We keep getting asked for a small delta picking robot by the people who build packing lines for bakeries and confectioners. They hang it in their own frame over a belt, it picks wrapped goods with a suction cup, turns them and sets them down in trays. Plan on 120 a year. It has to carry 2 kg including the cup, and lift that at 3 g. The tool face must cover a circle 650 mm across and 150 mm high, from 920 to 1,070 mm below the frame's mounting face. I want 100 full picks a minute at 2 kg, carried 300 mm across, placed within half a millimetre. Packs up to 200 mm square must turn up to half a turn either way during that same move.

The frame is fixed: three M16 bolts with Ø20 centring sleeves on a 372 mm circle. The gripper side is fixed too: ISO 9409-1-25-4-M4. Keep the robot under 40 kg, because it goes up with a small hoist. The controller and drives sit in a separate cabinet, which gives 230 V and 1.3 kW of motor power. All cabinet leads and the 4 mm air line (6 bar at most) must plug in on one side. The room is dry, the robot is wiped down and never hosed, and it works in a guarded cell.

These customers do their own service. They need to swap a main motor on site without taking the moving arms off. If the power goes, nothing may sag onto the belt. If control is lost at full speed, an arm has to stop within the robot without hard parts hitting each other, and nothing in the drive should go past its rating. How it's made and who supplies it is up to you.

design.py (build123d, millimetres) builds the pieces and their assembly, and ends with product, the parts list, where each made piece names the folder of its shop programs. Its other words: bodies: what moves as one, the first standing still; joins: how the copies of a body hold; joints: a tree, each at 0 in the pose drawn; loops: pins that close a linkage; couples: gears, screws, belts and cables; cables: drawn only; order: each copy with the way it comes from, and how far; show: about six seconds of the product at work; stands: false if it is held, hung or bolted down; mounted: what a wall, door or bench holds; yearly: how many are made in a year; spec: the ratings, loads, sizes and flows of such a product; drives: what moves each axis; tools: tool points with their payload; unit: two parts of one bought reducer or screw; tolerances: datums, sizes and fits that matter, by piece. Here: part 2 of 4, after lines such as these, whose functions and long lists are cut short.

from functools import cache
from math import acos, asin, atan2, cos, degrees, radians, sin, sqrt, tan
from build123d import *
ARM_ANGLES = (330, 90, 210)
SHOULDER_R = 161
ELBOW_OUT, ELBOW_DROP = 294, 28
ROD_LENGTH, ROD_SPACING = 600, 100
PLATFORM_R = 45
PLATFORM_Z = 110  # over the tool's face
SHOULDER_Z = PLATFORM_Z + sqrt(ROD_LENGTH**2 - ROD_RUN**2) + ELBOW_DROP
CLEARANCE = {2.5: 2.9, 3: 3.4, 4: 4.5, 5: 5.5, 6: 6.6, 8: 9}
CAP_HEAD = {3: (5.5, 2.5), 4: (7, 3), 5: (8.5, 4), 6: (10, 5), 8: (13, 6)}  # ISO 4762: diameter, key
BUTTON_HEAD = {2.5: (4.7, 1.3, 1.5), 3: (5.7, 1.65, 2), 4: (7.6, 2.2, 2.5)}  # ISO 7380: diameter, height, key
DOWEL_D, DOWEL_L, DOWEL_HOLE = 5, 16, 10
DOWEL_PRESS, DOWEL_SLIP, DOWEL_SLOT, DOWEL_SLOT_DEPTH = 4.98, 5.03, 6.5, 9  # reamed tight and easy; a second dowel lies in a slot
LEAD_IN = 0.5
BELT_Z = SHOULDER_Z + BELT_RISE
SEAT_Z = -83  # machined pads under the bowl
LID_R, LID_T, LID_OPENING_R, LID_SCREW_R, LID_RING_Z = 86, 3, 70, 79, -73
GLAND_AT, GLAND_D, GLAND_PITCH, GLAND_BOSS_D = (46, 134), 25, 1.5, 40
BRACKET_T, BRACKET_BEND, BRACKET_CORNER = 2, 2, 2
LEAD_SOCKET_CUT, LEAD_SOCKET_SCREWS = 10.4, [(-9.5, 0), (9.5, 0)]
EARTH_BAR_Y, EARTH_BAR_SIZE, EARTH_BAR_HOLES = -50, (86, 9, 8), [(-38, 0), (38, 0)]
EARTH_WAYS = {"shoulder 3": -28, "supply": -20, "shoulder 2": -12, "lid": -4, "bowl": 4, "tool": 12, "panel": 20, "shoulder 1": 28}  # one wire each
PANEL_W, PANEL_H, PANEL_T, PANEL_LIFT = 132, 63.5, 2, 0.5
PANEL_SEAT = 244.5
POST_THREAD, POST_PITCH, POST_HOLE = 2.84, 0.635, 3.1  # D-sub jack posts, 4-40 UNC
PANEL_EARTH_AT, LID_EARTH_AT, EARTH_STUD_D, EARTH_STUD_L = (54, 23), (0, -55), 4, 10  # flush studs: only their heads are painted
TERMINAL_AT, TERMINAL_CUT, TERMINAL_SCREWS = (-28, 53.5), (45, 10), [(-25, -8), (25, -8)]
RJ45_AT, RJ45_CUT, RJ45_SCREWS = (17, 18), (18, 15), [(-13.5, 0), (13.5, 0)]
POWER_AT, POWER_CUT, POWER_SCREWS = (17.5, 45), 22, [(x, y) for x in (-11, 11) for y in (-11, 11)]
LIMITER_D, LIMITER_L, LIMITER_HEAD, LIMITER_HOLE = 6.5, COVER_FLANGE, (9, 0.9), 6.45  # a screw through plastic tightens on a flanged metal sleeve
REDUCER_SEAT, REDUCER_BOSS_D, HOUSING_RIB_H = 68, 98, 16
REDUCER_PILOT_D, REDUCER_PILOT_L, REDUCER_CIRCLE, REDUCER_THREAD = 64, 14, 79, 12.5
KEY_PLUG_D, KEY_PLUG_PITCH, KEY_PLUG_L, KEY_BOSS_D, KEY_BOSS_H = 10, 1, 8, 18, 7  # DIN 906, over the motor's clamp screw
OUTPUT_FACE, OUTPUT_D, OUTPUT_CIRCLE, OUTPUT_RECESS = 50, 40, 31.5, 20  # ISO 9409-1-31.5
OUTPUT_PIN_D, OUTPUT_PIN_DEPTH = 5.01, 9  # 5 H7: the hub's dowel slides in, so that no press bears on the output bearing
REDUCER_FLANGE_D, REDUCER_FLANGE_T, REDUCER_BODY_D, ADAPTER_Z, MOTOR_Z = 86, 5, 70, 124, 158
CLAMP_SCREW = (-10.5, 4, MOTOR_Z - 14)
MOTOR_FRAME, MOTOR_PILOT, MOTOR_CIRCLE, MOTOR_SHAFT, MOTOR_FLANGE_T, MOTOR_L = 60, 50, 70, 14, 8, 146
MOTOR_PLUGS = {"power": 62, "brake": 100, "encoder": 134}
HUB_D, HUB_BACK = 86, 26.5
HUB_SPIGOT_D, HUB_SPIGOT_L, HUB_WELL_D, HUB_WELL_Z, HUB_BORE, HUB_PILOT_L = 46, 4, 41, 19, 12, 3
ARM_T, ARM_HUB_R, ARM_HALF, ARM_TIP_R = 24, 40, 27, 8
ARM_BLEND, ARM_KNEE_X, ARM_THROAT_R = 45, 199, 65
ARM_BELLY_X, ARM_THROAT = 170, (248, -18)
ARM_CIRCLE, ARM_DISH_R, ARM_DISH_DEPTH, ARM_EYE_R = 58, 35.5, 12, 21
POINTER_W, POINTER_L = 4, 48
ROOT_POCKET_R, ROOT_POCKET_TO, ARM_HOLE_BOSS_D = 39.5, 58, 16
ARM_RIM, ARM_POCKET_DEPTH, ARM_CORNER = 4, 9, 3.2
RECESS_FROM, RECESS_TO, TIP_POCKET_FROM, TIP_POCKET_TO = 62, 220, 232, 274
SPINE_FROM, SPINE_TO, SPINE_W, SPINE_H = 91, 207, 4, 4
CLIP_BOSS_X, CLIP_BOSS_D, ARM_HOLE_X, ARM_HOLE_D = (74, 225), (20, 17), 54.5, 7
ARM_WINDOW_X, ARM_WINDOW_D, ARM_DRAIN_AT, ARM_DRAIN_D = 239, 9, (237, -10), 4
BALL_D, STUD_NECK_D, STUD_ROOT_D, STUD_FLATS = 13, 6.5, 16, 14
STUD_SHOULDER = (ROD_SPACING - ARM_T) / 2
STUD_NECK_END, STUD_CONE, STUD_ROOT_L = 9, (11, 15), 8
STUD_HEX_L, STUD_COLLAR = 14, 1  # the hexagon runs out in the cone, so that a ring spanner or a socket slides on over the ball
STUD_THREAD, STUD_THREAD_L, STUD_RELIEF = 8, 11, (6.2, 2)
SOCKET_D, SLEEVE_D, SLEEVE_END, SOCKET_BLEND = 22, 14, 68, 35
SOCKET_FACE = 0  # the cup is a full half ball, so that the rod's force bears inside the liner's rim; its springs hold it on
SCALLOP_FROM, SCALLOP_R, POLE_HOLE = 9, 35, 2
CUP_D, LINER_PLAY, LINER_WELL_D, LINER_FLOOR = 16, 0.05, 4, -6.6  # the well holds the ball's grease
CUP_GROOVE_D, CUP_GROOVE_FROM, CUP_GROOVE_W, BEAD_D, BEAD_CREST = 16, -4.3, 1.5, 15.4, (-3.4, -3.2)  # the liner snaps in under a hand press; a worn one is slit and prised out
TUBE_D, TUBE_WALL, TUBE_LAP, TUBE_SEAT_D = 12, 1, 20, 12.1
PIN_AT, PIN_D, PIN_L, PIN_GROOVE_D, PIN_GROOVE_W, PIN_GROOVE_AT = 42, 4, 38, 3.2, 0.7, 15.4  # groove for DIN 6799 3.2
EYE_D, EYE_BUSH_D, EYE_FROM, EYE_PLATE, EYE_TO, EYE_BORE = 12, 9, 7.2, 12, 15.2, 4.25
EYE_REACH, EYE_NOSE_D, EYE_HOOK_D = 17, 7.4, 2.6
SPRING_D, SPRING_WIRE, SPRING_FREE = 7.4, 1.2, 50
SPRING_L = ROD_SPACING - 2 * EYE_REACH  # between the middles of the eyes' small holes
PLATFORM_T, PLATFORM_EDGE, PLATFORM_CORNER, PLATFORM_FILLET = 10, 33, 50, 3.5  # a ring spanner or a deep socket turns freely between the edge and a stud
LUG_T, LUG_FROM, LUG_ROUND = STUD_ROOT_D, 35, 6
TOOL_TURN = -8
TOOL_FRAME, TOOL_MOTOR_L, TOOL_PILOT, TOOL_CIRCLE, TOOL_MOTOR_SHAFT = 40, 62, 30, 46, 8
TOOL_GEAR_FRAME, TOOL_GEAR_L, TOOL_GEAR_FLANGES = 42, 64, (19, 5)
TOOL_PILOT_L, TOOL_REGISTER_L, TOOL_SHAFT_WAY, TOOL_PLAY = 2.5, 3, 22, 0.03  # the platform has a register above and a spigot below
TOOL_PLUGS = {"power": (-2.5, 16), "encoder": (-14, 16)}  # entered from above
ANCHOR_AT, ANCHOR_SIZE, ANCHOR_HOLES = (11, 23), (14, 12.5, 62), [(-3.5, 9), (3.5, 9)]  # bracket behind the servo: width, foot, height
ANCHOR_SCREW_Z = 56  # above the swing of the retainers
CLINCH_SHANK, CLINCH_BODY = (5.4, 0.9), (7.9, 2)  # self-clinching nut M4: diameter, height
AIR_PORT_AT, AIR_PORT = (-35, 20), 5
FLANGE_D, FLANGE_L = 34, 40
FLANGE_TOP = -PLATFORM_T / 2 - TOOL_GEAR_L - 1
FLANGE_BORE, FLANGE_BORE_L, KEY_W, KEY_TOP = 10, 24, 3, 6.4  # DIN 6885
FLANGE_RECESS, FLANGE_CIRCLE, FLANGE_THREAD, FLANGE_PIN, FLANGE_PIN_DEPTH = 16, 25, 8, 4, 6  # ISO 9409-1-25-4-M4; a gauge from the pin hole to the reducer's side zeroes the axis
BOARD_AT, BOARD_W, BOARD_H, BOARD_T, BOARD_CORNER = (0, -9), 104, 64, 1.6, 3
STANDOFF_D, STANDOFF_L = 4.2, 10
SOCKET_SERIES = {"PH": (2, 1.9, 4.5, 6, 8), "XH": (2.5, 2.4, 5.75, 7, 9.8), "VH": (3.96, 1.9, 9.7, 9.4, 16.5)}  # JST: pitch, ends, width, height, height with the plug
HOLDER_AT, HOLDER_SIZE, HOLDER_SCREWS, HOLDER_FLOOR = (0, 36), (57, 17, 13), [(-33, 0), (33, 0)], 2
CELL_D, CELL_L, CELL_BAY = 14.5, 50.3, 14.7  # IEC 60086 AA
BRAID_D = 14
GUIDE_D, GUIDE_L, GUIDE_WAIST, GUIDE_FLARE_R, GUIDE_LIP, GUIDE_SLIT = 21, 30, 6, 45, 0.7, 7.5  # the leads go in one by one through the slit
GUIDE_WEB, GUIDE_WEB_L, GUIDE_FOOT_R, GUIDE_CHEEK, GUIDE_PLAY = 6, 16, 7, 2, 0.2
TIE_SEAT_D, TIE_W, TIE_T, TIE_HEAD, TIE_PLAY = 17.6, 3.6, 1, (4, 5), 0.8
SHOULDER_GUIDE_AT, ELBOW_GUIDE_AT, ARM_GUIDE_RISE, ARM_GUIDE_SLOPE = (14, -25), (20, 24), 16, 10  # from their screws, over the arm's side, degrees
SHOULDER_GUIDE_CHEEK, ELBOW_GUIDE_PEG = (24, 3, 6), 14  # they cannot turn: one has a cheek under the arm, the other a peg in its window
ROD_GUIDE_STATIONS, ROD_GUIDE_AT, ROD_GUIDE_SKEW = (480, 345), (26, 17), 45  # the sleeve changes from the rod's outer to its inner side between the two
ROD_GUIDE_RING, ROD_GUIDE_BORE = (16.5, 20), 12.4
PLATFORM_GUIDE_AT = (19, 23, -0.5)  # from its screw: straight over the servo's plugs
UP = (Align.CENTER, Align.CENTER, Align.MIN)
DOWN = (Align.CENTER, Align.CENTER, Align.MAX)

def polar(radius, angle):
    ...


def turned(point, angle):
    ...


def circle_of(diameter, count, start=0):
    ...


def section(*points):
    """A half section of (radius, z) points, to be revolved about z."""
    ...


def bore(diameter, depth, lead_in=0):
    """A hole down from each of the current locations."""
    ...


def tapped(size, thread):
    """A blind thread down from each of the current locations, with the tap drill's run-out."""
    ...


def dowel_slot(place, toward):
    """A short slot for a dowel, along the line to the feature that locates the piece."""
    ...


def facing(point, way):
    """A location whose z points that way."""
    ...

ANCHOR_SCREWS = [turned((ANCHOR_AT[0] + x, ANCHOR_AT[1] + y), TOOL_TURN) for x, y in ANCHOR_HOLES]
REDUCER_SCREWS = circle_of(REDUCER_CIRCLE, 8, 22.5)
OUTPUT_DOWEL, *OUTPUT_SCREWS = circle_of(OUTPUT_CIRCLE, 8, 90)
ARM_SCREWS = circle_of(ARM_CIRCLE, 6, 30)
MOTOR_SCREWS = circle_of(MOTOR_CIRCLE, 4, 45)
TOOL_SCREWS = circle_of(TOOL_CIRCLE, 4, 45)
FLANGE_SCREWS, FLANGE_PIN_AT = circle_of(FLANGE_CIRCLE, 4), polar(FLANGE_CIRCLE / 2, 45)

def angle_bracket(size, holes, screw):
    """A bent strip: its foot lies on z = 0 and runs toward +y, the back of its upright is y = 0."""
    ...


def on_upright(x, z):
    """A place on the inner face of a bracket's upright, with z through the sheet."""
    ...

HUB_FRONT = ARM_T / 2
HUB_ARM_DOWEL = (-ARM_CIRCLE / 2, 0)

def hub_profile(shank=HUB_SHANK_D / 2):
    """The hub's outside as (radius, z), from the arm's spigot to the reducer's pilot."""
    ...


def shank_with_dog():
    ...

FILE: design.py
def make_arm_hub():
    nose, tail = HUB_FRONT - HUB_SPIGOT_L, OUTPUT_FACE + HUB_PILOT_L
    with BuildPart() as hub:
        revolve(section(*hub_profile(), (0, tail), (0, HUB_WELL_Z), (HUB_WELL_D / 2, HUB_WELL_Z), (HUB_WELL_D / 2, nose)), Axis.Z)
        extrude(Pos(0, 0, HUB_BACK) * shank_with_dog(), OUTPUT_FACE - HUB_BACK, dir=(0, 0, 1))
        with Locations((0, 0, tail)):
            bore(HUB_BORE, tail - HUB_WELL_Z)
        with Locations(*[(x, y, OUTPUT_FACE) for x, y in OUTPUT_SCREWS]):
            bore(CLEARANCE[5], OUTPUT_FACE - HUB_WELL_Z)
        with Locations((*OUTPUT_DOWEL, OUTPUT_FACE)):
            bore(DOWEL_PRESS, DOWEL_L / 2, LEAD_IN)
        with Locations(*[(x, y, HUB_BACK) for x, y in ARM_SCREWS]):
            bore(6, HUB_BACK - HUB_FRONT)
        with Locations(facing((*HUB_ARM_DOWEL, HUB_FRONT), (0, 0, -1))):
            bore(DOWEL_PRESS, DOWEL_L / 2, 0.3)
    return hub.part


# ---------------------------------------------------------------- arm

ELBOW, ARM_DOWEL = (ELBOW_OUT, -ELBOW_DROP), (ARM_CIRCLE / 2, 0)


@cache
def arm_outline():
    """The side view of the upper arm, without its pointer."""
    blend_x = sqrt((ARM_HUB_R + ARM_BLEND) ** 2 - (ARM_HALF + ARM_BLEND) ** 2)
    hub_x, hub_y = (v * ARM_HUB_R / (ARM_HUB_R + ARM_BLEND) for v in (blend_x, ARM_HALF + ARM_BLEND))
    back_angle = 2 * degrees(atan2(ARM_HALF + ELBOW_DROP - ARM_TIP_R, ELBOW_OUT - ARM_KNEE_X))  # the back is one arc, tangent to the beam and the tip
    with BuildSketch() as outline:
        with BuildLine():
            ThreePointArc((hub_x, -hub_y), (-ARM_HUB_R, 0), (hub_x, hub_y))
            RadiusArc((hub_x, hub_y), (blend_x, ARM_HALF), -ARM_BLEND)
            Line((blend_x, ARM_HALF), (ARM_KNEE_X, ARM_HALF))
            back = TangentArc((ARM_KNEE_X, ARM_HALF), Vector(ELBOW) + polar(ARM_TIP_R, 90 - back_angle), tangent=(1, 0))
            tip = ThreePointArc(back @ 1, Vector(ELBOW) + polar(ARM_TIP_R, -30), Vector(ELBOW) + polar(ARM_TIP_R, -112))
            FilletPolyline(tip @ 1, ARM_THROAT, (ARM_BELLY_X, -ARM_HALF), (blend_x, -ARM_HALF), radius=ARM_THROAT_R)
            RadiusArc((blend_x, -ARM_HALF), (hub_x, -hub_y), -ARM_BLEND)
        make_face()
    return outline.sketch


def rounded_corners(sketch, radius):
    """A pocket's outline with its corners rounded for the cutter."""
    for face in sketch.faces():
        ends = lambda v: [e.tangent_at(0 if (e @ 0 - Vector(v)).length < 1e-3 else 1) for e in face.edges() if min((e @ k - Vector(v)).length for k in (0, 1)) < 1e-3]
        yield face.fillet_2d(radius, [v for v in face.vertices() if len(t := ends(v)) == 2 and abs(t[0].dot(t[1])) < 0.99])


@cache
def arm_recesses():
    """The long recess and the pocket in the tip, alike on both sides."""
    with BuildSketch() as pockets:
        add(arm_outline())
        offset(amount=-ARM_RIM)
        for start, end in ((-POINTER_L, RECESS_FROM), (RECESS_TO, TIP_POCKET_FROM), (TIP_POCKET_TO, 2 * ELBOW_OUT)):
            with Locations((start, 0)):
                Rectangle(end - start, 4 * ARM_HUB_R, align=(Align.MIN, Align.CENTER), mode=Mode.SUBTRACT)
        with Locations(((RECESS_FROM + CLIP_BOSS_X[0]) / 2 - 5, 0)):
            SlotCenterToCenter(CLIP_BOSS_X[0] - RECESS_FROM + 10, CLIP_BOSS_D[0], mode=Mode.SUBTRACT)
        with Locations((CLIP_BOSS_X[1], 0)):
            Circle(CLIP_BOSS_D[1] / 2, mode=Mode.SUBTRACT)
    return sorted(rounded_corners(pockets.sketch, ARM_CORNER), key=lambda face: face.center().X)


def hub_halves(radius):
    """The two halves of a round pocket that the rib across the hub leaves."""
    with BuildSketch() as halves:
        Circle(radius)
        Rectangle(4 * radius, POINTER_W, mode=Mode.SUBTRACT)
    return list(rounded_corners(halves.sketch, ARM_CORNER))


@cache
def arm_root_pocket():
    """Between the hub's ring and the first cross rib, round the boss of the zero pin's hole."""
    with BuildSketch() as pocket:
        add(arm_outline())
        offset(amount=-ARM_RIM)
        Rectangle(ROOT_POCKET_TO, 4 * ARM_HUB_R, align=(Align.MIN, Align.CENTER), mode=Mode.INTERSECT)
        Circle(ROOT_POCKET_R, mode=Mode.SUBTRACT)
        with Locations((ARM_HOLE_X, 0)):
            Circle(ARM_HOLE_BOSS_D / 2, mode=Mode.SUBTRACT)
    return next(rounded_corners(pocket.sketch, ARM_CORNER))


def arm_spine():
    with BuildSketch() as spine:
        with Locations(((SPINE_FROM + SPINE_TO) / 2, 0)):
            SlotOverall(SPINE_TO - SPINE_FROM, SPINE_W)
    return spine.face()


@cache
def arm_with_pointer():
    with BuildSketch() as outline:
        add(arm_outline())
        with Locations((-ARM_HUB_R, 0)):
            SlotOverall(2 * (POINTER_L - ARM_HUB_R), POINTER_W)
        fillet([v for v in outline.vertices() if abs(v.X + ARM_HUB_R) < 1 and abs(v.Y) < POINTER_W], ARM_CORNER)
    return outline.face()


def make_upper_arm():
    half = ARM_T / 2
    with BuildPart() as arm:
        extrude(arm_with_pointer(), half, both=True)
        for side in (1, -1):
            extrude([Pos(0, 0, side * half) * face for face in arm_recesses()], ARM_POCKET_DEPTH, dir=(0, 0, -side), mode=Mode.SUBTRACT)
        extrude(Pos(0, 0, half - ARM_POCKET_DEPTH) * arm_spine(), SPINE_H, dir=(0, 0, 1))
        for faces, depth in ((hub_halves(ARM_DISH_R), ARM_DISH_DEPTH), (hub_halves(ARM_EYE_R), ARM_T), ([arm_root_pocket()], ARM_POCKET_DEPTH)):
            extrude([Pos(0, 0, half) * face for face in faces], depth, dir=(0, 0, -1), mode=Mode.SUBTRACT)
        with Locations((0, 0, half)):
            holes = [(ARM_SCREWS, CLEARANCE[6]), ([(ARM_HOLE_X, 0)], ARM_HOLE_D), ([(ARM_WINDOW_X, 0)], ARM_WINDOW_D), ([ARM_DRAIN_AT], ARM_DRAIN_D),
                     ([(x, 0) for x in CLIP_BOSS_X], 4), ([ELBOW], STUD_THREAD)]
            for places, diameter in holes:
                with Locations(*places):
                    bore(diameter, ARM_T)
        with Locations(facing((0, 0, -half), (0, 0, -1))):
            bore(HUB_SPIGOT_D, HUB_SPIGOT_L + 0.5, LEAD_IN)
        extrude(Pos(0, 0, -half) * dowel_slot(ARM_DOWEL, (0, 0)), DOWEL_SLOT_DEPTH, dir=(0, 0, 1), mode=Mode.SUBTRACT)
    return arm.part


BALL_NECK_Z = sqrt(BALL_D**2 - STUD_NECK_D**2) / 2


def stud_shank():
    """The ball stud's outside as (radius, z), from the neck to the thread's end."""
    end = STUD_SHOULDER + STUD_THREAD_L
    return [(STUD_NECK_D / 2, BALL_NECK_Z), (STUD_NECK_D / 2, STUD_NECK_END), (STUD_CONE[0] / 2, STUD_CONE[1]), (STUD_ROOT_D / 2, STUD_SHOULDER - STUD_ROOT_L),
            (STUD_ROOT_D / 2, STUD_SHOULDER), (STUD_THREAD / 2, STUD_SHOULDER), (STUD_THREAD / 2, end - 0.8), (STUD_THREAD / 2 - 0.8, end)]


def stud_section():
    with BuildSketch(Plane.XZ) as profile:
        with BuildLine():
            ThreePointArc((0, -BALL_D / 2), (BALL_D / 2, 0), stud_shank()[0])
            Polyline(*stud_shank(), (0, STUD_SHOULDER + STUD_THREAD_L), (0, -BALL_D / 2))
        make_face()
        fillet([v for v in profile.vertices() if abs(v.X - STUD_NECK_D / 2) < 0.01], 1.2)
        with Locations((sum(STUD_RELIEF) / 2, STUD_SHOULDER + STUD_RELIEF[1] / 2)):
            Circle(STUD_RELIEF[1] / 2, mode=Mode.SUBTRACT)
    return profile.sketch


def make_ball_stud():
    with BuildPart() as stud:
        revolve(stud_section(), Axis.Z)
        with BuildSketch(Plane.XY.offset(STUD_SHOULDER - STUD_COLLAR)):
            Circle(STUD_ROOT_D)
            RegularPolygon(STUD_FLATS / 2, 6, major_radius=False, mode=Mode.SUBTRACT)
        extrude(amount=-STUD_HEX_L, mode=Mode.SUBTRACT)
    return stud.part


SOCKET_WAIST = sqrt((SOCKET_D / 2 + SOCKET_BLEND) ** 2 - (SLEEVE_D / 2 + SOCKET_BLEND) ** 2)
SOCKET_TANGENT = tuple(v * SOCKET_D / (SOCKET_D + 2 * SOCKET_BLEND) for v in (SLEEVE_D / 2 + SOCKET_BLEND, SOCKET_WAIST))
SCALLOP_END = (SOCKET_FACE + SCALLOP_R * (1 - cos(radians(60))), SCALLOP_FROM + SCALLOP_R * sin(radians(60)))


def make_socket_end():
    with BuildPart() as socket:
        with BuildSketch(Plane.XZ):
            with BuildLine():
                ThreePointArc((0, -SOCKET_D / 2), (SOCKET_D / 2, 0), SOCKET_TANGENT)
                RadiusArc(SOCKET_TANGENT, (SLEEVE_D / 2, SOCKET_WAIST), SOCKET_BLEND)
                Polyline((SLEEVE_D / 2, SOCKET_WAIST), (SLEEVE_D / 2, SLEEVE_END), (0, SLEEVE_END), (0, -SOCKET_D / 2))
            make_face()
        revolve(axis=Axis.Z)
        with BuildSketch(Plane.XZ):  # the cup's face runs out in a scallop, which clears the stud
            with BuildLine():
                Polyline(SCALLOP_END, (SCALLOP_END[0], -SOCKET_D), (SOCKET_FACE, -SOCKET_D), (SOCKET_FACE, SCALLOP_FROM))
                RadiusArc((SOCKET_FACE, SCALLOP_FROM), SCALLOP_END, SCALLOP_R)
            make_face()
        extrude(amount=SOCKET_D, both=True, mode=Mode.SUBTRACT)
        with Locations(Rot(0, 90, 0)):
            add(cup(CUP_D, POLE_HOLE, -SOCKET_D), mode=Mode.SUBTRACT)
            with Locations((0, 0, CUP_GROOVE_FROM + CUP_GROOVE_W)):
                bore(CUP_GROOVE_D, CUP_GROOVE_W)
        with Locations((0, 0, SLEEVE_END)):
            bore(TUBE_SEAT_D, TUBE_LAP, 0.3)
        with Locations(facing((0, SLEEVE_D, PIN_AT), (0, 1, 0))):
            bore(PIN_D, 2 * SLEEVE_D)
    return socket.part


def cup(diameter, hole, floor):
    """A half ball under z = 0, with a pin at its pole."""
    pole = -sqrt(diameter**2 - hole**2) / 2
    with BuildPart() as room:
        with BuildSketch(Plane.XZ):
            with BuildLine():
                Polyline((diameter / 2, 0), (0, 0), (0, floor), (hole / 2, floor), (hole / 2, pole))
                RadiusArc((hole / 2, pole), (diameter / 2, 0), -diameter / 2)
            make_face()
        revolve(axis=Axis.Z)
    return room.part


def on_ball(diameter, z):
    return sqrt(diameter**2 / 4 - z**2), z


BEAD = [on_ball(CUP_D, CUP_GROOVE_FROM), *[(BEAD_D / 2, z) for z in BEAD_CREST], on_ball(CUP_D, CUP_GROOVE_FROM + CUP_GROOVE_W)]


def make_cup_liner():
    rim = on_ball(CUP_D, SOCKET_FACE)
    with BuildPart() as liner:
        with BuildSketch(Plane.XZ):
            with BuildLine():
                RadiusArc(BEAD[0], (0, -CUP_D / 2), CUP_D / 2)
                Polyline(*BEAD)
                RadiusArc(rim, BEAD[-1], CUP_D / 2)
                Polyline(rim, (0, SOCKET_FACE), (0, -CUP_D / 2))
            make_face()
        revolve(axis=Axis.Z)
        add(cup(BALL_D + LINER_PLAY, LINER_WELL_D, LINER_FLOOR), mode=Mode.SUBTRACT)
    return liner.part


def pin_profile():
    """One half of the retainer pin as (radius, z): pressed in the middle, with journal and clip groove."""
    seat, journal, groove, end = PIN_D / 2 + 0.01, PIN_D / 2 - 0.01, PIN_GROOVE_D / 2, PIN_L / 2
    return [(seat, SLEEVE_D / 2 - 1), (journal, SLEEVE_D / 2), (journal, PIN_GROOVE_AT), (groove, PIN_GROOVE_AT), (groove, PIN_GROOVE_AT + PIN_GROOVE_W),
            (journal, PIN_GROOVE_AT + PIN_GROOVE_W), (journal, end - 0.4), (journal - 0.4, end)]


def make_retainer_pin():
    with BuildPart() as pin:
        revolve(section((0, -PIN_L / 2), *[(r, -z) for r, z in reversed(pin_profile())], *pin_profile(), (0, PIN_L / 2)), Axis.Z)
    return pin.part


def make_spring_eye():
    nose = EYE_REACH - 0.5
    slant = degrees(acos((EYE_D - EYE_NOSE_D) / (2 * nose)))
    (x0, y0), (x1, y1) = polar(EYE_D / 2, slant), polar(EYE_NOSE_D / 2, slant)
    x1 += nose
    with BuildPart() as eye:
        with BuildSketch(Plane.XY.offset(EYE_PLATE)):
            with BuildLine():
                ThreePointArc((x0, y0), (-EYE_D / 2, 0), (x0, -y0))
                Line((x0, -y0), (x1, -y1))
                ThreePointArc((x1, -y1), (nose + EYE_NOSE_D / 2, 0), (x1, y1))
                Line((x1, y1), (x0, y0))
            make_face()
        extrude(amount=EYE_TO - EYE_PLATE, taper=1)
        with Locations((0, 0, EYE_FROM)):
            Cone(EYE_BUSH_D / 2 - 0.1, EYE_BUSH_D / 2, EYE_PLATE - EYE_FROM, align=UP)
        with Locations((0, 0, EYE_TO)):
            bore(EYE_BORE, EYE_TO)
        with Locations((EYE_REACH, 0, EYE_TO)):
            bore(EYE_HOOK_D, EYE_TO)
    return eye.part


# ---------------------------------------------------------------- platform

LUG_END = PLATFORM_R + LUG_T / 2


def platform_outline():
    corner = (PLATFORM_CORNER - PLATFORM_EDGE * cos(radians(60))) / sin(radians(60))
    side = [(PLATFORM_EDGE, -corner), (PLATFORM_EDGE, -ARM_T / 2), (LUG_END, -ARM_T / 2), (LUG_END, ARM_T / 2), (PLATFORM_EDGE, ARM_T / 2), (PLATFORM_EDGE, corner)]
    with BuildSketch() as outline:
        Polygon(*[turned(point, arm) for arm in ARM_ANGLES for point in side], align=None)
        fillet([v for v in outline.vertices() if abs(Vector(v).length - Vector(side[2]).length) > 0.01], PLATFORM_FILLET)
    return outline.face()


def make_platform():
    with BuildPart() as lug:
        with BuildSketch(Plane.XZ) as side:
            with Locations((LUG_FROM, 0)):
                Rectangle(LUG_END - LUG_FROM, LUG_T, align=(Align.MIN, Align.CENTER))
            fillet(side.vertices().group_by(Axis.X)[-1], LUG_ROUND)
        extrude(amount=ARM_T, both=True)
    with BuildPart() as platform:
        with BuildSketch(Plane.XY.offset(-PLATFORM_T / 2)):
            RegularPolygon(LUG_FROM, 3, major_radius=False, rotation=ARM_ANGLES[0] + 60)
        extrude(amount=PLATFORM_T)
        with PolarLocations(0, 3, ARM_ANGLES[0]):
            add(lug.part)
        extrude(platform_outline(), LUG_T, both=True, mode=Mode.INTERSECT)
        with Locations(*[facing((*turned((PLATFORM_R, ARM_T / 2), arm), 0), (*polar(1, arm + 90), 0)) for arm in ARM_ANGLES]):
            bore(STUD_THREAD, ARM_T)
        with Locations((0, 0, -PLATFORM_T / 2)):
            Cylinder((TOOL_PILOT - TOOL_PLAY) / 2, TOOL_PILOT_L, align=DOWN)
        chamfer(platform.edges().filter_by(GeomType.CIRCLE).filter_by(lambda edge: edge.radius > TOOL_SHAFT_WAY / 2).sort_by(Axis.Z)[0], LEAD_IN)
        with Locations((0, 0, PLATFORM_T / 2)):
            bore(TOOL_PILOT, TOOL_REGISTER_L, LEAD_IN)
            for places, diameter in (([(0, 0)], TOOL_SHAFT_WAY), ([turned(p, TOOL_TURN) for p in TOOL_SCREWS], CLEARANCE[4]), ([AIR_PORT_AT], AIR_PORT), (ANCHOR_SCREWS, 3)):
                with Locations(*places):
                    bore(diameter, LUG_T)
    return platform.part


def make_cable_bracket():
    with BuildPart() as bracket:
        add(angle_bracket(ANCHOR_SIZE, ANCHOR_HOLES, 3))
        with Locations(on_upright(0, ANCHOR_SCREW_Z) * Pos(0, 0, BRACKET_T)):
            bore(CLINCH_SHANK[0], BRACKET_T)
    return bracket.part


def make_tool_flange():
    r, c = FLANGE_D / 2, LEAD_IN
    with BuildPart() as flange:
        revolve(section((FLANGE_RECESS / 2 + c, 0), (r - c, 0), (r, c), (r, FLANGE_L - c), (r - c, FLANGE_L), (FLANGE_BORE / 2 + c, FLANGE_L), (FLANGE_BORE / 2, FLANGE_L - c),
                        (FLANGE_BORE / 2, FLANGE_L - FLANGE_BORE_L), (FLANGE_RECESS / 2, FLANGE_L - FLANGE_BORE_L), (FLANGE_RECESS / 2, c)), Axis.Z)
        Box(KEY_TOP, KEY_W, FLANGE_L, align=(Align.MIN, Align.CENTER, Align.MIN), mode=Mode.SUBTRACT)
        with Locations(*[facing((x, y, 0), (0, 0, -1)) for x, y in FLANGE_SCREWS]):
            tapped(4, FLANGE_THREAD)
        with Locations(facing((*FLANGE_PIN_AT, 0), (0, 0, -1))):
            bore(FLANGE_PIN, FLANGE_PIN_DEPTH, 0.3)
    return flange.part


# ---------------------------------------------------------------- cable guides

GUIDE_MOUTH_R = BRAID_D / 2 + GUIDE_FLARE_R - sqrt(GUIDE_FLARE_R**2 - (GUIDE_L - GUIDE_WAIST) ** 2 / 4)
ARM_GUIDE_WAY = (*polar(1, ARM_GUIDE_SLOPE), 0)
BARRELS = {  # where each guide's barrel lies in its piece: z the way to the platform, x toward the slit
    "shoulder": Plane((*SHOULDER_GUIDE_AT, ARM_GUIDE_RISE), (0, 0, 1), ARM_GUIDE_WAY).location,
    "elbow": Plane((*ELBOW_GUIDE_AT, ARM_GUIDE_RISE), (0, 0, 1), ARM_GUIDE_WAY).location,
    "rod": Plane((*ROD_GUIDE_AT, 0), (0, 1, 0), (-sin(radians(ROD_GUIDE_SKEW)), 0, -cos(radians(ROD_GUIDE_SKEW)))).location,
    "platform": Plane(PLATFORM_GUIDE_AT, (1, 0, 0), (0, -1, 0)).location,
}


@cache
def guide_barrel():
    """A waist that grips the sleeve, between two mouths that flare as far as it may bend."""
    waist, mouth = (BRAID_D / 2, GUIDE_WAIST / 2), (GUIDE_MOUTH_R, GUIDE_L / 2)
    with BuildPart() as barrel:
        with BuildSketch(Plane.XZ) as wall:
            with BuildLine():
                Polyline(mouth, (GUIDE_D / 2, GUIDE_L / 2), (GUIDE_D / 2, 0), (BRAID_D / 2, 0), waist)
                TangentArc(waist, mouth, tangent=(0, 1))
            make_face()
            fillet(wall.vertices().group_by(Axis.Y)[-1], GUIDE_LIP)
        revolve(axis=Axis.Z)
        mirror(about=Plane.XY)
    return barrel.part


def add_barrel(name):
    """Sets the barrel on a guide's web. Its tie lies in a groove that runs on through the web, and draws the slit together."""
    groove = TIE_W + TIE_PLAY
    with Locations(BARRELS[name]):
        Cylinder(GUIDE_D / 2 - GUIDE_LIP - 0.2, GUIDE_L, mode=Mode.SUBTRACT)
        add(guide_barrel())
        add(make_ring(TIE_SEAT_D, TIE_SEAT_D + 2 * (TIE_T + TIE_PLAY), -groove / 2, groove / 2), mode=Mode.SUBTRACT)
        Box(GUIDE_D, GUIDE_SLIT, GUIDE_L, align=(Align.MIN, Align.CENTER, Align.CENTER), mode=Mode.SUBTRACT)


def arm_guide(name, place, *corners):
    """A guide on the arm's open side, with its screw at the origin. corners: of its foot, between the screw and the barrel."""
    ends = [Vector(place) + Vector(ARM_GUIDE_WAY) * (side * GUIDE_WEB_L / 2) for side in (-1, 1)]
    with BuildPart() as guide:
        with BuildSketch():
            Polygon((0, 0), *corners, *(ends if place[1] < 0 else ends[::-1]), align=None)
            offset(amount=GUIDE_FOOT_R)
            Circle(LIMITER_HOLE / 2, mode=Mode.SUBTRACT)
        extrude(amount=LIMITER_L)
        with BuildSketch():
            with Locations(place):
                SlotCenterToCenter(GUIDE_WEB_L, 2 * GUIDE_WEB, rotation=ARM_GUIDE_SLOPE)
        extrude(amount=ARM_GUIDE_RISE)
        add_barrel(name)
    return guide.part

def make_shoulder_guide():
    with BuildPart() as guide:
        add(arm_guide("shoulder", SHOULDER_GUIDE_AT, (-SHOULDER_GUIDE_CHEEK[0] / 2, -ARM_HALF)))
        with Locations((0, -ARM_HALF - GUIDE_PLAY, 0)):
            Box(*SHOULDER_GUIDE_CHEEK, align=(Align.CENTER, Align.MAX, Align.MAX))
    return guide.part


def make_elbow_guide():
    window = (ARM_WINDOW_X - CLIP_BOSS_X[1], 0)
    with BuildPart() as guide:
        add(arm_guide("elbow", ELBOW_GUIDE_AT, window))
        with Locations(window):
            Cylinder(ARM_WINDOW_D / 2 - GUIDE_PLAY, ELBOW_GUIDE_PEG, align=DOWN)
        chamfer(guide.edges().sort_by(Axis.Z)[0], LEAD_IN)
    return guide.part


def make_rod_guide():
    """Its ring is bonded to the tube, which lies on z."""
    (x, y), (ring_d, ring_l) = ROD_GUIDE_AT, ROD_GUIDE_RING
    with BuildPart() as guide:
        Cylinder(ring_d / 2, ring_l)
        with Locations(Rot(0, 0, degrees(atan2(y, x)))):
            Box(Vector(x, y).length, GUIDE_WEB, GUIDE_WEB_L, align=(Align.MIN, Align.CENTER, Align.CENTER))
        add_barrel("rod")
        with Locations((0, 0, ring_l / 2), facing((0, 0, -ring_l / 2), (0, 0, -1))):
            bore(ROD_GUIDE_BORE, ring_l / 2, LEAD_IN)
    return guide.part


def make_platform_guide():
    """It lies on the bracket's upright, between two cheeks, with its screw at the origin and y up."""
    (x, y, _), strip = PLATFORM_GUIDE_AT, ANCHOR_SIZE[0] / 2 + GUIDE_PLAY
    half, low, high = strip + GUIDE_CHEEK, y - GUIDE_L / 2 + GUIDE_CHEEK, y + GUIDE_L / 2 - GUIDE_CHEEK
    with BuildPart() as guide:
        with BuildSketch():
            Polygon((-half, -GUIDE_FOOT_R), (half, -GUIDE_FOOT_R), (half, low), (x, low), (x, high), (half, high), (-half, low), align=None)
            Circle(LIMITER_HOLE / 2, mode=Mode.SUBTRACT)
        extrude(amount=LIMITER_L)
        with GridLocations(2 * strip + GUIDE_CHEEK, 0, 2, 1):
            Box(GUIDE_CHEEK, 2 * GUIDE_FOOT_R, BRACKET_T, align=DOWN)
        add_barrel("platform")
    return guide.part


# ---------------------------------------------------------------- bought: fasteners


@cache
def make_cap_screw(size, length):
    head, key = CAP_HEAD[size]
    with BuildPart() as screw:
        revolve(section((0, -length), (0.38 * size, -length), (size / 2, 0.12 * size - length), (size / 2, 0), (head / 2, 0), (head / 2, 0.9 * size), (head / 2 - 0.1 * size, size), (0, size)), Axis.Z)
        with BuildSketch(Plane.XY.offset(size)):
            RegularPolygon(key / 2, 6, major_radius=False)
        extrude(amount=-0.55 * size, mode=Mode.SUBTRACT)
    return screw.part


@cache
def make_button_screw(size, length):
    head, height, key = BUTTON_HEAD[size]
    with BuildPart() as screw:
        revolve(section((0, -length), (0.38 * size, -length), (size / 2, 0.12 * size - length), (size / 2, 0), (head / 2, 0), (head / 2, 0.15 * height), (0.45 * head, 0.4 * height), (0.62 * key, height), (0, height)), Axis.Z)
        with BuildSketch(Plane.XY.offset(height)):
            RegularPolygon(key / 2, 6, major_radius=False)
        extrude(amount=-0.6 * height, mode=Mode.SUBTRACT)
    return screw.part


def make_dowel(diameter, length):
    r, c = diameter / 2, 0.5
    with BuildPart() as dowel:
        revolve(section((0, 0), (r - c, 0), (r, c), (r, length - c), (r - c, length), (0, length)), Axis.Z)
    return dowel.part


def make_nut(thread, flats, start, height):
    with BuildPart() as nut:
        with BuildSketch(Plane.XY.offset(start)):
            RegularPolygon(flats / 2, 6, major_radius=False)
            Circle(thread / 2, mode=Mode.SUBTRACT)
        extrude(amount=height)
    return nut.part


def make_clinch_nut():
    (shank, sunk), (body, height) = CLINCH_SHANK, CLINCH_BODY
    with BuildPart() as nut:
        revolve(section((2, -sunk), (shank / 2, -sunk), (shank / 2, 0), (body / 2, 0), (body / 2, height), (2, height)), Axis.Z)
    return nut.part


def make_earth_stud():
    r = EARTH_STUD_D / 2
    with BuildPart() as stud:
        revolve(section((0, 0), (r, 0), (r, EARTH_STUD_L - 0.5), (r - 0.5, EARTH_STUD_L), (0, EARTH_STUD_L)), Axis.Z)
    return stud.part


def make_ring(inside, outside, start, end):
    with BuildPart() as ring:
        revolve(section((inside / 2, start), (outside / 2, start), (outside / 2, end), (inside / 2, end)), Axis.Z)
    return ring.part


def make_limiter():
    """It stands on the metal under the plastic, and its flange is the screw's washer."""
    (head_d, head_t), inside = LIMITER_HEAD, CLEARANCE[4] / 2
    with BuildPart() as limiter:
        revolve(section((inside, 0), (LIMITER_D / 2 - 0.3, 0), (LIMITER_D / 2, LEAD_IN), (LIMITER_D / 2, LIMITER_L), (head_d / 2, LIMITER_L), (head_d / 2, LIMITER_L + head_t), (inside, LIMITER_L + head_t)), Axis.Z)
    return limiter.part


def make_e_clip():
    with BuildPart() as clip:
        with BuildSketch():
            Circle(3.5)
            Circle(PIN_GROOVE_D / 2, mode=Mode.SUBTRACT)
            with Locations((3, 0)):
                Rectangle(6, 2.7, mode=Mode.SUBTRACT)
        extrude(amount=0.6)
    return clip.part


def make_retainer_spring():
    """An extension spring as fitted: its coils as a tube along z, and a full loop at each end."""
    mean = (SPRING_D - SPRING_WIRE) / 2
    loop = mean - 0.2  # the loop's middle, from the middle of the hole that it pulls on
    with BuildPart() as spring:
        add(make_ring(SPRING_D - 2 * SPRING_WIRE, SPRING_D, loop + 1.2, SPRING_L - loop - 1.2))
        with Locations((0, 0, loop), (0, 0, SPRING_L - loop)):
            Torus(mean - 0.05, SPRING_WIRE / 2 - 0.05, rotation=(90, 0, 0))
    return spring.part


def make_key_plug():
    with BuildPart() as plug:
        Cylinder(KEY_PLUG_D / 2, KEY_PLUG_L, align=DOWN)
        chamfer(plug.edges().filter_by(GeomType.CIRCLE), 0.6)
        with BuildSketch():
            RegularPolygon(KEY_PLUG_D / 4, 6, major_radius=False)
        extrude(amount=-KEY_PLUG_L / 2, mode=Mode.SUBTRACT)
    return plug.part


# ---------------------------------------------------------------- bought: shoulder reducer and servo

PILOT_FACE = REDUCER_SEAT - REDUCER_PILOT_L
SEAL_D, SEAL_W, SEAL_GRIP = 52, 7, 0.7
BEARING_D, BEARING_FROM, BEARING_TO = 58, PILOT_FACE + SEAL_W + 1, REDUCER_SEAT + 10
CARRIER_END, COUPLING_Z, MOTOR_SHAFT_L = ADAPTER_Z - 8, ADAPTER_Z + 2, 30


def make_reducer_seal():
    """Its lip runs in the reducer's grease, on the hardened and ground output flange."""
    lip, case = OUTPUT_D / 2, SEAL_D / 2
    with BuildPart() as seal:
        revolve(section((lip + 1, 0), (case, 0), (case, SEAL_W), (case - 1.5, SEAL_W), (case - 1.5, 1.5), (lip + 3, 1.5), (lip + 2.5, 6), (lip + 1, 6), (lip - SEAL_GRIP, 4.5)), Axis.Z)
    return seal.part


def make_reducer_housing():
    pilot, flange, body = REDUCER_PILOT_D / 2 - 0.01, REDUCER_FLANGE_D / 2, REDUCER_BODY_D / 2
    back = REDUCER_SEAT + REDUCER_FLANGE_T
    with BuildPart() as housing:
        with BuildSketch(Plane.XY.offset(ADAPTER_Z)):
            RectangleRounded(MOTOR_FRAME + 2, MOTOR_FRAME + 2, 6)
        extrude(amount=MOTOR_Z - ADAPTER_Z)
        revolve(section((0, PILOT_FACE), (pilot - 0.5, PILOT_FACE), (pilot, PILOT_FACE + 0.5), (pilot, REDUCER_SEAT), (flange, REDUCER_SEAT), (flange, back), (body, back), (body, ADAPTER_Z), (0, ADAPTER_Z)), Axis.Z)
        revolve(section((0, PILOT_FACE), (SEAL_D / 2, PILOT_FACE), (SEAL_D / 2, BEARING_FROM), (BEARING_D / 2, BEARING_FROM), (BEARING_D / 2, BEARING_TO), (27, BEARING_TO),
                        (27, CARRIER_END + 2), (8.05, CARRIER_END + 2), (8.05, COUPLING_Z - 1), (18, COUPLING_Z - 1),
                        (18, MOTOR_Z - 4), (MOTOR_PILOT / 2, MOTOR_Z - 4), (MOTOR_PILOT / 2, MOTOR_Z), (0, MOTOR_Z)), Axis.Z, mode=Mode.SUBTRACT)
        with Locations(*[(x, y, back) for x, y in REDUCER_SCREWS]):
            bore(CLEARANCE[4], REDUCER_FLANGE_T)
        with Locations(*[(x, y, MOTOR_Z) for x, y in MOTOR_SCREWS]):
            bore(5, 11)
        with Locations(facing((CLAMP_SCREW[0], MOTOR_FRAME, CLAMP_SCREW[2]), (0, 1, 0))):
            bore(8, MOTOR_FRAME)  # way for the key to the clamping hub
    return housing.part


def make_reducer_output():
    r = OUTPUT_D / 2
    with BuildPart() as output:  # flange and planet carriers
        revolve(section((OUTPUT_RECESS / 2, OUTPUT_FACE), (r, OUTPUT_FACE), (r, BEARING_TO), (25, BEARING_TO), (25, CARRIER_END), (5.5, CARRIER_END), (5.5, BEARING_TO + 4), (0, BEARING_TO + 4),
                        (0, OUTPUT_FACE + 4), (OUTPUT_RECESS / 2, OUTPUT_FACE + 4)), Axis.Z)
        with Locations(*[facing((x, y, OUTPUT_FACE), (0, 0, -1)) for x, y in OUTPUT_SCREWS]):
            bore(5, 11)
        with Locations(facing((*OUTPUT_DOWEL, OUTPUT_FACE), (0, 0, -1))):
            bore(OUTPUT_PIN_D, OUTPUT_PIN_DEPTH, LEAD_IN)
    return output.part


def clamp_screw_hole(seat, size):
    """Counterbore, clearance and thread of a screw that draws the slit at y = 0 shut."""
    with Locations(facing(seat, (0, 1, 0))):
        Cylinder(CAP_HEAD[size][0] / 2 + 0.2, 20, align=UP, mode=Mode.SUBTRACT)
        bore(CLEARANCE[size], seat[1])
        bore(size, 20)


def make_reducer_input():
    with BuildPart() as sun:  # sun shaft and keyed clamping hub
        revolve(section((0, BEARING_TO + 5), (5, BEARING_TO + 5), (5, CARRIER_END + 1), (8, CARRIER_END + 1), (8, COUPLING_Z), (16.5, COUPLING_Z), (16.5, MOTOR_Z - 6), (MOTOR_SHAFT / 2, MOTOR_Z - 6),
                        (MOTOR_SHAFT / 2, MOTOR_Z - MOTOR_SHAFT_L - 1), (0, MOTOR_Z - MOTOR_SHAFT_L - 1)), Axis.Z)
        with Locations((0, 0, MOTOR_Z - MOTOR_SHAFT_L)):
            Box(MOTOR_SHAFT / 2 + 2.3, 5, MOTOR_SHAFT_L, align=(Align.MIN, Align.CENTER, Align.MIN), mode=Mode.SUBTRACT)
            Box(20, 1, MOTOR_SHAFT_L, align=(Align.MAX, Align.CENTER, Align.MIN), mode=Mode.SUBTRACT)
        clamp_screw_hole(CLAMP_SCREW, 4)
    return sun.part


PLUG_SIZE = (14, 11, 20)


def make_servo_frame():
    """Origin in the flange's face, the shaft toward -z."""
    with BuildPart() as frame:
        with BuildSketch():
            RectangleRounded(MOTOR_FRAME, MOTOR_FRAME, 4)
        extrude(amount=MOTOR_L)
        with Locations(*[(1.25 * x, 1.25 * y, MOTOR_FLANGE_T) for x, y in MOTOR_SCREWS]):
            Box(22, 22, MOTOR_L, align=UP, mode=Mode.SUBTRACT)
        Cylinder(MOTOR_PILOT / 2 - 0.01, 3, align=DOWN)
        with Locations(*[(0, MOTOR_FRAME / 2, z) for z in MOTOR_PLUGS.values()]):
            Box(*PLUG_SIZE, align=(Align.CENTER, Align.MIN, Align.CENTER))
        revolve(section((0, -3), (8, -3), (8, 2), (17.5, 2), (17.5, 14), (26, 14), (26, 80), (16, 80), (16, 90), (8, 90), (8, 93), (25, 93), (25, 121), (8, 121), (8, 124),
                        (22, 124), (22, MOTOR_L - 3), (0, MOTOR_L - 3)), Axis.Z, mode=Mode.SUBTRACT)
        with Locations(*[(x, y, MOTOR_FLANGE_T) for x, y in MOTOR_SCREWS]):
            bore(CLEARANCE[5], MOTOR_FLANGE_T)
    return frame.part


def make_servo_rotor():
    r = MOTOR_SHAFT / 2
    with BuildPart() as rotor:
        revolve(section((0, -MOTOR_SHAFT_L), (r - 0.5, -MOTOR_SHAFT_L), (r, 0.5 - MOTOR_SHAFT_L), (r, -2), (7.48, -2), (7.48, 13), (9, 13), (9, 22), (15, 22), (15, 72), (8, 72), (8, 80),
                        (5.98, 80), (5.98, 121), (4, 121), (4, 138), (0, 138)), Axis.Z)
        with Locations((0, 0, 2 - MOTOR_SHAFT_L)):
            Box(r + 2, 5, 20, align=(Align.MIN, Align.CENTER, Align.MIN))  # key
    return rotor.part


def make_stator(bore_d, outside, start, end):
    """Laminations, with the winding's heads at both ends."""
    r, big, head = bore_d / 2, outside / 2, 0.1 * outside
    with BuildPart() as stator:
        revolve(section((r + 1, start - head), (big - 2, start - head), (big - 2, start), (big, start), (big, end), (big - 2, end), (big - 2, end + head), (r + 1, end + head),
                        (r + 1, end), (r, end), (r, start), (r + 1, start)), Axis.Z)
    return stator.part


# ---------------------------------------------------------------- bought: tool servo and reducer

TOOL_SHAFT_L, TOOL_PLUG_SIZE = 25, (11, 9, 11)
TOOL_CLAMP_SCREW = (-6.8, 2.5, -9)


def make_tool_servo_frame():
    """Origin in the flange's face, the shaft toward -z."""
    with BuildPart() as frame:
        with BuildSketch():
            RectangleRounded(TOOL_FRAME, TOOL_FRAME, 1)
        extrude(amount=TOOL_MOTOR_L)
        Cylinder(TOOL_PILOT / 2 - 0.01, TOOL_PILOT_L, align=DOWN)
        with Locations(*[(x, TOOL_FRAME / 2, z) for x, z in TOOL_PLUGS.values()]):
            Box(*TOOL_PLUG_SIZE, align=(Align.CENTER, Align.MIN, Align.CENTER))
        journal = TOOL_MOTOR_SHAFT / 2 + 0.03
        revolve(section((0, -TOOL_PILOT_L), (journal, -TOOL_PILOT_L), (journal, 5), (17.5, 5), (17.5, 45), (journal, 45), (journal, 50), (16, 50), (16, TOOL_MOTOR_L - 2), (0, TOOL_MOTOR_L - 2)), Axis.Z, mode=Mode.SUBTRACT)
        with Locations(*[facing((x, y, 0), (0, 0, -1)) for x, y in TOOL_SCREWS]):
            bore(4, 8)
    return frame.part


def make_tool_servo_rotor():
    r = TOOL_MOTOR_SHAFT / 2
    with BuildPart() as rotor:
        revolve(section((0, -TOOL_SHAFT_L), (r - 0.4, -TOOL_SHAFT_L), (r, 0.4 - TOOL_SHAFT_L), (r, 5.05), (6, 5.05), (6, 9), (10, 9), (10, 41), (6, 41), (6, 44.95), (r, 44.95), (r, 57), (0, 57)), Axis.Z)
        with Locations((0, 0, 1 - TOOL_SHAFT_L)):
            Box(r + 1.2, KEY_W, 12, align=(Align.MIN, Align.CENTER, Align.MIN))  # key
    return rotor.part


def make_tool_reducer_housing():
    """Origin in the face that lies under the platform."""
    upper, lower = TOOL_GEAR_FLANGES
    with BuildPart() as housing:
        with BuildSketch():
            RectangleRounded(TOOL_GEAR_FRAME, TOOL_GEAR_FRAME, 2)
        extrude(amount=-TOOL_GEAR_L)
        with BuildSketch(Plane.XY.offset(-upper)):
            with Locations(*[(1.35 * x, 1.35 * y) for x, y in TOOL_SCREWS]):
                RectangleRounded(19, 19, 3.8)
        extrude(amount=upper + lower - TOOL_GEAR_L, mode=Mode.SUBTRACT)
        bore(TOOL_PILOT, TOOL_REGISTER_L)
        revolve(section((0, 0), (12.5, 0), (12.5, -18), (5.03, -18), (5.03, -23), (15.5, -23), (15.5, -46), (7.53, -46), (7.53, -TOOL_GEAR_L), (0, -TOOL_GEAR_L)), Axis.Z, mode=Mode.SUBTRACT)
        with Locations(*TOOL_SCREWS):
            bore(CLEARANCE[4], upper)
        with Locations(*[(x, y, lower - TOOL_GEAR_L) for x, y in TOOL_SCREWS]):
            bore(7.4, lower)
        with Locations(facing((TOOL_CLAMP_SCREW[0], TOOL_GEAR_FRAME, TOOL_CLAMP_SCREW[2]), (0, 1, 0))):
            bore(6.4, TOOL_GEAR_FRAME)  # way for the key to the clamping hub
    return housing.part


def make_tool_reducer_input():
    end = PLATFORM_T - TOOL_SHAFT_L - 1
    with BuildPart() as sun:
        revolve(section((TOOL_MOTOR_SHAFT / 2, -TOOL_REGISTER_L), (11.5, -TOOL_REGISTER_L), (11.5, -17.9), (5, -17.9), (5, -24), (2.5, -24), (2.5, -40), (0, -40), (0, end), (TOOL_MOTOR_SHAFT / 2, end)), Axis.Z)
        Box(TOOL_MOTOR_SHAFT / 2 + 1.4, KEY_W, -end, align=(Align.MIN, Align.CENTER, Align.MAX), mode=Mode.SUBTRACT)
        Box(20, 1, -end, align=(Align.MAX, Align.CENTER, Align.MAX), mode=Mode.SUBTRACT)
        clamp_screw_hole(TOOL_CLAMP_SCREW, 3)
    return sun.part


TOOL_SHAFT_END = -TOOL_GEAR_L - FLANGE_BORE_L


def make_tool_reducer_output():
    r, shoulder = FLANGE_BORE / 2 - 0.01, -TOOL_GEAR_L - 1
    with BuildPart() as shaft:
        revolve(section((3, -25), (14, -25), (14, -45.95), (7.5, -45.95), (7.5, shoulder), (r, shoulder), (r, TOOL_SHAFT_END + 0.5), (r - 0.5, TOOL_SHAFT_END), (0, TOOL_SHAFT_END), (0, -41), (3, -41)), Axis.Z)
        with Locations((0, 0, shoulder - 3)):
            Box(KEY_TOP - 0.2, KEY_W - 0.02, 16, align=(Align.MIN, Align.CENTER, Align.MAX))  # key
        with Locations(facing((0, 0, TOOL_SHAFT_END), (0, 0, -1))):
            bore(4, 12)
    return shaft.part


# ---------------------------------------------------------------- bought: connectors and fittings

CONNECTOR_FLANGE_T = 4


def connector_flange(size, screws, thread):
    """The tapped flange of a connector that is fitted from behind the panel, whose back is at z = 0."""
    with BuildPart() as flange:
        with BuildSketch():
            RectangleRounded(*size, 1.5)
            with Locations(*screws):
                Circle(thread / 2, mode=Mode.SUBTRACT)
        extrude(amount=-CONNECTOR_FLANGE_T)
    return flange.part


def make_dsub(ways, screws):
    span = 2 * max(abs(v) for screw in screws for v in screw)
    rows = [(2.77 * (k - (count - 1) / 2), y) for count, y in ((ways // 2 + 1, 1.42), (ways // 2, -1.42)) for k in range(count)]
    with BuildPart() as dsub:
        add(connector_flange((span + 5.9, 12.5), [(-span / 2, 0), (span / 2, 0)], POST_THREAD))
        with BuildSketch() as shell:
            Trapezoid(span - 8, 7.9, 80, rotation=180)
            fillet(shell.vertices(), 2.2)
            with Locations(*rows):
                Circle(0.55, mode=Mode.SUBTRACT)
        extrude(amount=6)
        Box(span - 6, 10.6, 16, align=DOWN)
    return dsub.part


POST_H, POST_L = 4, 6


def make_jack_post():
    """Holds a D-sub to the panel, and takes the locking screw of its plug."""
    with BuildPart() as post:
        with BuildSketch():
            RegularPolygon(4.75 / 2, 6, major_radius=False)
        extrude(amount=POST_H)
        Cylinder(POST_THREAD / 2, POST_L, align=DOWN)
        with Locations((0, 0, POST_H)):
            bore(POST_THREAD, POST_H - 0.8)
    return post.part


def make_rj45():
    with BuildPart() as jack:
        add(connector_flange((34, 12), RJ45_SCREWS, 3))
        with Locations((0, 0, PANEL_T)):
            Box(RJ45_CUT[0] - 0.8, RJ45_CUT[1] - 0.8, 26, align=DOWN)
            Box(11.9, 7, 14, align=DOWN, mode=Mode.SUBTRACT)
            with Locations((0, -4.2)):
                Box(5, 3, 14, align=DOWN, mode=Mode.SUBTRACT)
    return jack.part


def make_supply_terminal():
    with BuildPart() as terminal:
        with Locations((0, TERMINAL_SCREWS[0][1])):
            add(connector_flange((55.6, 6), [(x, 0) for x, _ in TERMINAL_SCREWS], 2.5))
        with Locations((0, 0, PANEL_T + 1)):
            Box(TERMINAL_CUT[0] - 0.6, TERMINAL_CUT[1] - 0.6, 18, align=DOWN)
            with GridLocations(5.08, 0, 8, 1):
                Box(4.2, 6, 8, align=DOWN, mode=Mode.SUBTRACT)
        Box(TERMINAL_CUT[0] + 1, TERMINAL_CUT[1] + 1, 1, align=DOWN)  # its collar covers the gap
    return terminal.part


def make_power_socket():
    """It has pins, so that the live plug from the cabinet has none: twelve phases and the earth."""
    with BuildPart() as socket:
        add(connector_flange((28, 28), POWER_SCREWS, 2.5))
        revolve(section((0, -20), (9, -20), (9, 0), (POWER_CUT / 2 - 0.3, 0), (POWER_CUT / 2 - 0.3, 8), (9, 8), (9, 0.5), (0, 0.5)), Axis.Z)
        with Locations(*circle_of(13, 10), *circle_of(5, 3)):
            Cylinder(0.75, 6.5, align=UP)
    return socket.part


LEAD_SOCKET_BACK, LEAD_SOCKET_OUT = 14, 22


def make_lead_socket():
    """A keyed socket with the plug of a motor's lead in it."""
    with BuildPart() as socket:
        add(connector_flange((25, 12), LEAD_SOCKET_SCREWS, 2.5))
        with Locations((0, 0, -LEAD_SOCKET_BACK)):
            Box(LEAD_SOCKET_CUT - 0.6, LEAD_SOCKET_CUT - 0.6, LEAD_SOCKET_BACK + LEAD_SOCKET_OUT, align=UP)
    return socket.part


def make_earth_bar():
    length, width, height = EARTH_BAR_SIZE
    with BuildPart() as bar:
        Box(length, width, height, align=UP)
        with Locations(*[(x, 0, height) for x in EARTH_WAYS.values()]):
            Cylinder(2.75, 2.5, align=UP)  # the clamping screws
            with Locations((0, 0, -height / 2)):
                Cylinder(2, width, rotation=(90, 0, 0), mode=Mode.SUBTRACT)
        with Locations(*[(x, y, height) for x, y in EARTH_BAR_HOLES]):
            bore(CLEARANCE[4], height)
    return bar.part


def make_panel_fitting(head, barrel, depth, passage=0, middle=1.9):
    """A button, lamp or bulkhead: its head lies on the panel's front at z = 0."""
    with BuildPart() as fitting:
        revolve(section((0, -depth), (barrel / 2 - 1, -depth), (barrel / 2 - 1, -12), (barrel / 2, -12), (barrel / 2, 0), (head / 2, 0), (head / 2, 0.7), (head / 2 - 0.8, 1.5),
                        (0.35 * barrel, 1.5), (0.35 * barrel, middle), (0, middle)), Axis.Z)
        if passage:
            with Locations((0, 0, 2)):
                bore(passage, depth + 2)
    return fitting.part


AIR_FITTING_H = 16.7


def make_air_fitting():
    with BuildPart() as fitting:
        revolve(section((0, -4), (2, -4), (2.5, -3.5), (2.5, 0), (4.9, 0), (4.9, 14.5), (3, 14.5), (3, 15.6), (4, 15.6), (4, AIR_FITTING_H), (0, AIR_FITTING_H)), Axis.Z)
        with BuildSketch():
            RegularPolygon(5, 6, major_radius=False)
        extrude(amount=4)
        with Locations((0, 0, AIR_FITTING_H)):
            bore(4.2, 15)
            bore(2.5, AIR_FITTING_H + 4)
    return fitting.part


GLAND_L, GLAND_THREAD_L, GLAND_FLATS, GLAND_MOUTH_R = 30, 9, 30, 5


def make_gland():
    """Its hexagon lies under the bowl at z = 0, the thread points up, the mouth is a trumpet. Its seal is slit, for leads that have their plugs on."""
    with BuildPart() as gland:
        revolve(section((0, GLAND_THREAD_L), (GLAND_D / 2 - 0.8, GLAND_THREAD_L), (GLAND_D / 2, GLAND_THREAD_L - 0.8), (GLAND_D / 2, 0), (14, 0), (14, 1 - GLAND_L), (13, -GLAND_L), (0, -GLAND_L)), Axis.Z)
        for top, height in ((0, 5), (-7, 9)):
            with BuildSketch(Plane.XY.offset(top)):
                RegularPolygon(GLAND_FLATS / 2, 6, major_radius=False)
            extrude(amount=-height)
        with Locations((0, 0, GLAND_THREAD_L)):
            bore(BRAID_D, GLAND_L + GLAND_THREAD_L)
        fillet(gland.edges().group_by(Axis.Z)[0].sort_by(SortBy.RADIUS)[0], GLAND_MOUTH_R)
    return gland.part


def make_cable_tie():
    """Drawn round a guide's barrel on z, with its head over the slit."""
    with BuildPart() as tie:
        with BuildSketch():
            Circle(TIE_SEAT_D / 2 + TIE_T)
            with Locations((TIE_SEAT_D / 2, 0)):
                Rectangle(*TIE_HEAD, align=(Align.MIN, Align.CENTER))
            Circle(TIE_SEAT_D / 2, mode=Mode.SUBTRACT)
        extrude(amount=TIE_W / 2, both=True)
    return tie.part


LUG_PLATE, LUG_BARREL_R, LUG_L, LOCK_WASHER_T, TOOTH_WASHER_T = 0.8, 2.45, 18.3, 0.9, 0.5


def make_ring_terminal():
    with BuildPart() as terminal:
        with BuildSketch():
            Circle(4.25)
            with Locations((4, 0)):
                Rectangle(8.6, 3.4)
            Circle(2.15, mode=Mode.SUBTRACT)
        extrude(amount=LUG_PLATE)
        with BuildSketch(Plane.YZ.offset(LUG_L)):
            with Locations((0, LUG_BARREL_R)):
                Circle(LUG_BARREL_R)
        extrude(amount=-10.5)
    return terminal.part


def make_board_socket(series, ways):
    """A keyed socket with its plug in it, standing on the board."""
    pitch, ends, width, height, plugged = SOCKET_SERIES[series]
    with BuildPart() as socket:
        Box(pitch * ways + ends, width, height, align=UP)
        Box(pitch * ways + ends - 1.7, width - 1.6, plugged, align=UP)
    return socket.part


def make_cell_holder():
    length, width, height = HOLDER_SIZE
    with BuildPart() as holder:
        Box(length, width, height, align=UP)
        with BuildSketch():
            SlotCenterToCenter(2 * HOLDER_SCREWS[1][0], 9)
            with Locations(*HOLDER_SCREWS):
                Circle(CLEARANCE[3] / 2, mode=Mode.SUBTRACT)
        extrude(amount=HOLDER_FLOOR)
        with Locations((0, 0, HOLDER_FLOOR + CELL_BAY / 2)):
            Cylinder(CELL_BAY / 2, CELL_L, rotation=(0, 90, 0), mode=Mode.SUBTRACT)
            Box(CELL_L, CELL_D - 0.8, height, align=UP, mode=Mode.SUBTRACT)
    return holder.part


def make_cell():
    with BuildPart() as cell:
        Cylinder(CELL_D / 2, CELL_L - 1.2, align=UP)
        Cylinder(2.55, CELL_L, align=UP)
    return cell.part


# ---------------------------------------------------------------- places

BASE = Pos(0, 0, BELT_Z)
LID = Pos(0, 0, BELT_Z + SEAT_Z - LID_T)
BOARD = LID * Pos(*BOARD_AT, STANDOFF_L)
PANEL = Plane((0, -PANEL_SEAT, BELT_Z), (1, 0, 0), (0, -1, 0)).location
PLATFORM = Pos(0, 0, PLATFORM_Z)
TOOL_SERVO = PLATFORM * Rot(0, 0, TOOL_TURN) * Pos(0, 0, PLATFORM_T / 2)
TOOL_REDUCER = PLATFORM * Rot(0, 0, TOOL_TURN) * Pos(0, 0, -PLATFORM_T / 2)
FLANGE = PLATFORM * Rot(0, 0, TOOL_TURN) * Pos(0, 0, FLANGE_TOP - FLANGE_L)
FLIP = Rot(180, 0, 0)
RADIAL = [Vector(*polar(1, arm), 0) for arm in ARM_ANGLES]
ALONG = [Vector(*polar(1, arm + 90), 0) for arm in ARM_ANGLES]  # the shoulder axes, toward the pods
SHOULDERS = [r * SHOULDER_R + (0, 0, SHOULDER_Z) for r in RADIAL]
DRIVES = [Plane(s, -r, t).location for s, r, t in zip(SHOULDERS, RADIAL, ALONG)]
MOTORS = [drive * Pos(0, 0, MOTOR_Z) for drive in DRIVES]
ARMS = [Plane(s, r, -t).location for s, r, t in zip(SHOULDERS, RADIAL, ALONG)]
ELBOWS = [s + r * ELBOW_OUT - (0, 0, ELBOW_DROP) for s, r in zip(SHOULDERS, RADIAL)]
WRISTS = [r * PLATFORM_R + (0, 0, PLATFORM_Z) for r in RADIAL]
ROD_WAYS = [(e - w).normalized() for e, w in zip(ELBOWS, WRISTS)]
ROD_NORMALS = [t.cross(d) for t, d in zip(ALONG, ROD_WAYS)]  # outward and down
RODS = [(k, side) for k in range(3) for side in (-1, 1)]
CABLE_ARM = 1  # the rear arm carries the cables to the platform, on its rod of side -1


def ball(k, side, upper):
    return (ELBOWS if upper else WRISTS)[k] + ALONG[k] * (side * ROD_SPACING / 2)


def socket_place(k, side, upper):
    return Plane(ball(k, side, upper), ALONG[k] * -side, ROD_WAYS[k] * (-1 if upper else 1)).location


def stud_place(k, side, upper):
    return Plane(ball(k, side, upper), (0, 0, 1), ALONG[k] * -side).location


def eye_place(k, side, upper, face):
    """On the pin's axis, in the middle of the rod; face: 1 outside the pair of rods, -1 inside."""
    return Plane(ball(k, side, upper) + ROD_WAYS[k] * (-PIN_AT if upper else PIN_AT), ALONG[k] * -side, ROD_NORMALS[k] * face).location


def rod_place(k, side, distance):
    return Plane(ball(k, side, False) + ROD_WAYS[k] * distance, ROD_NORMALS[k], ROD_WAYS[k]).location
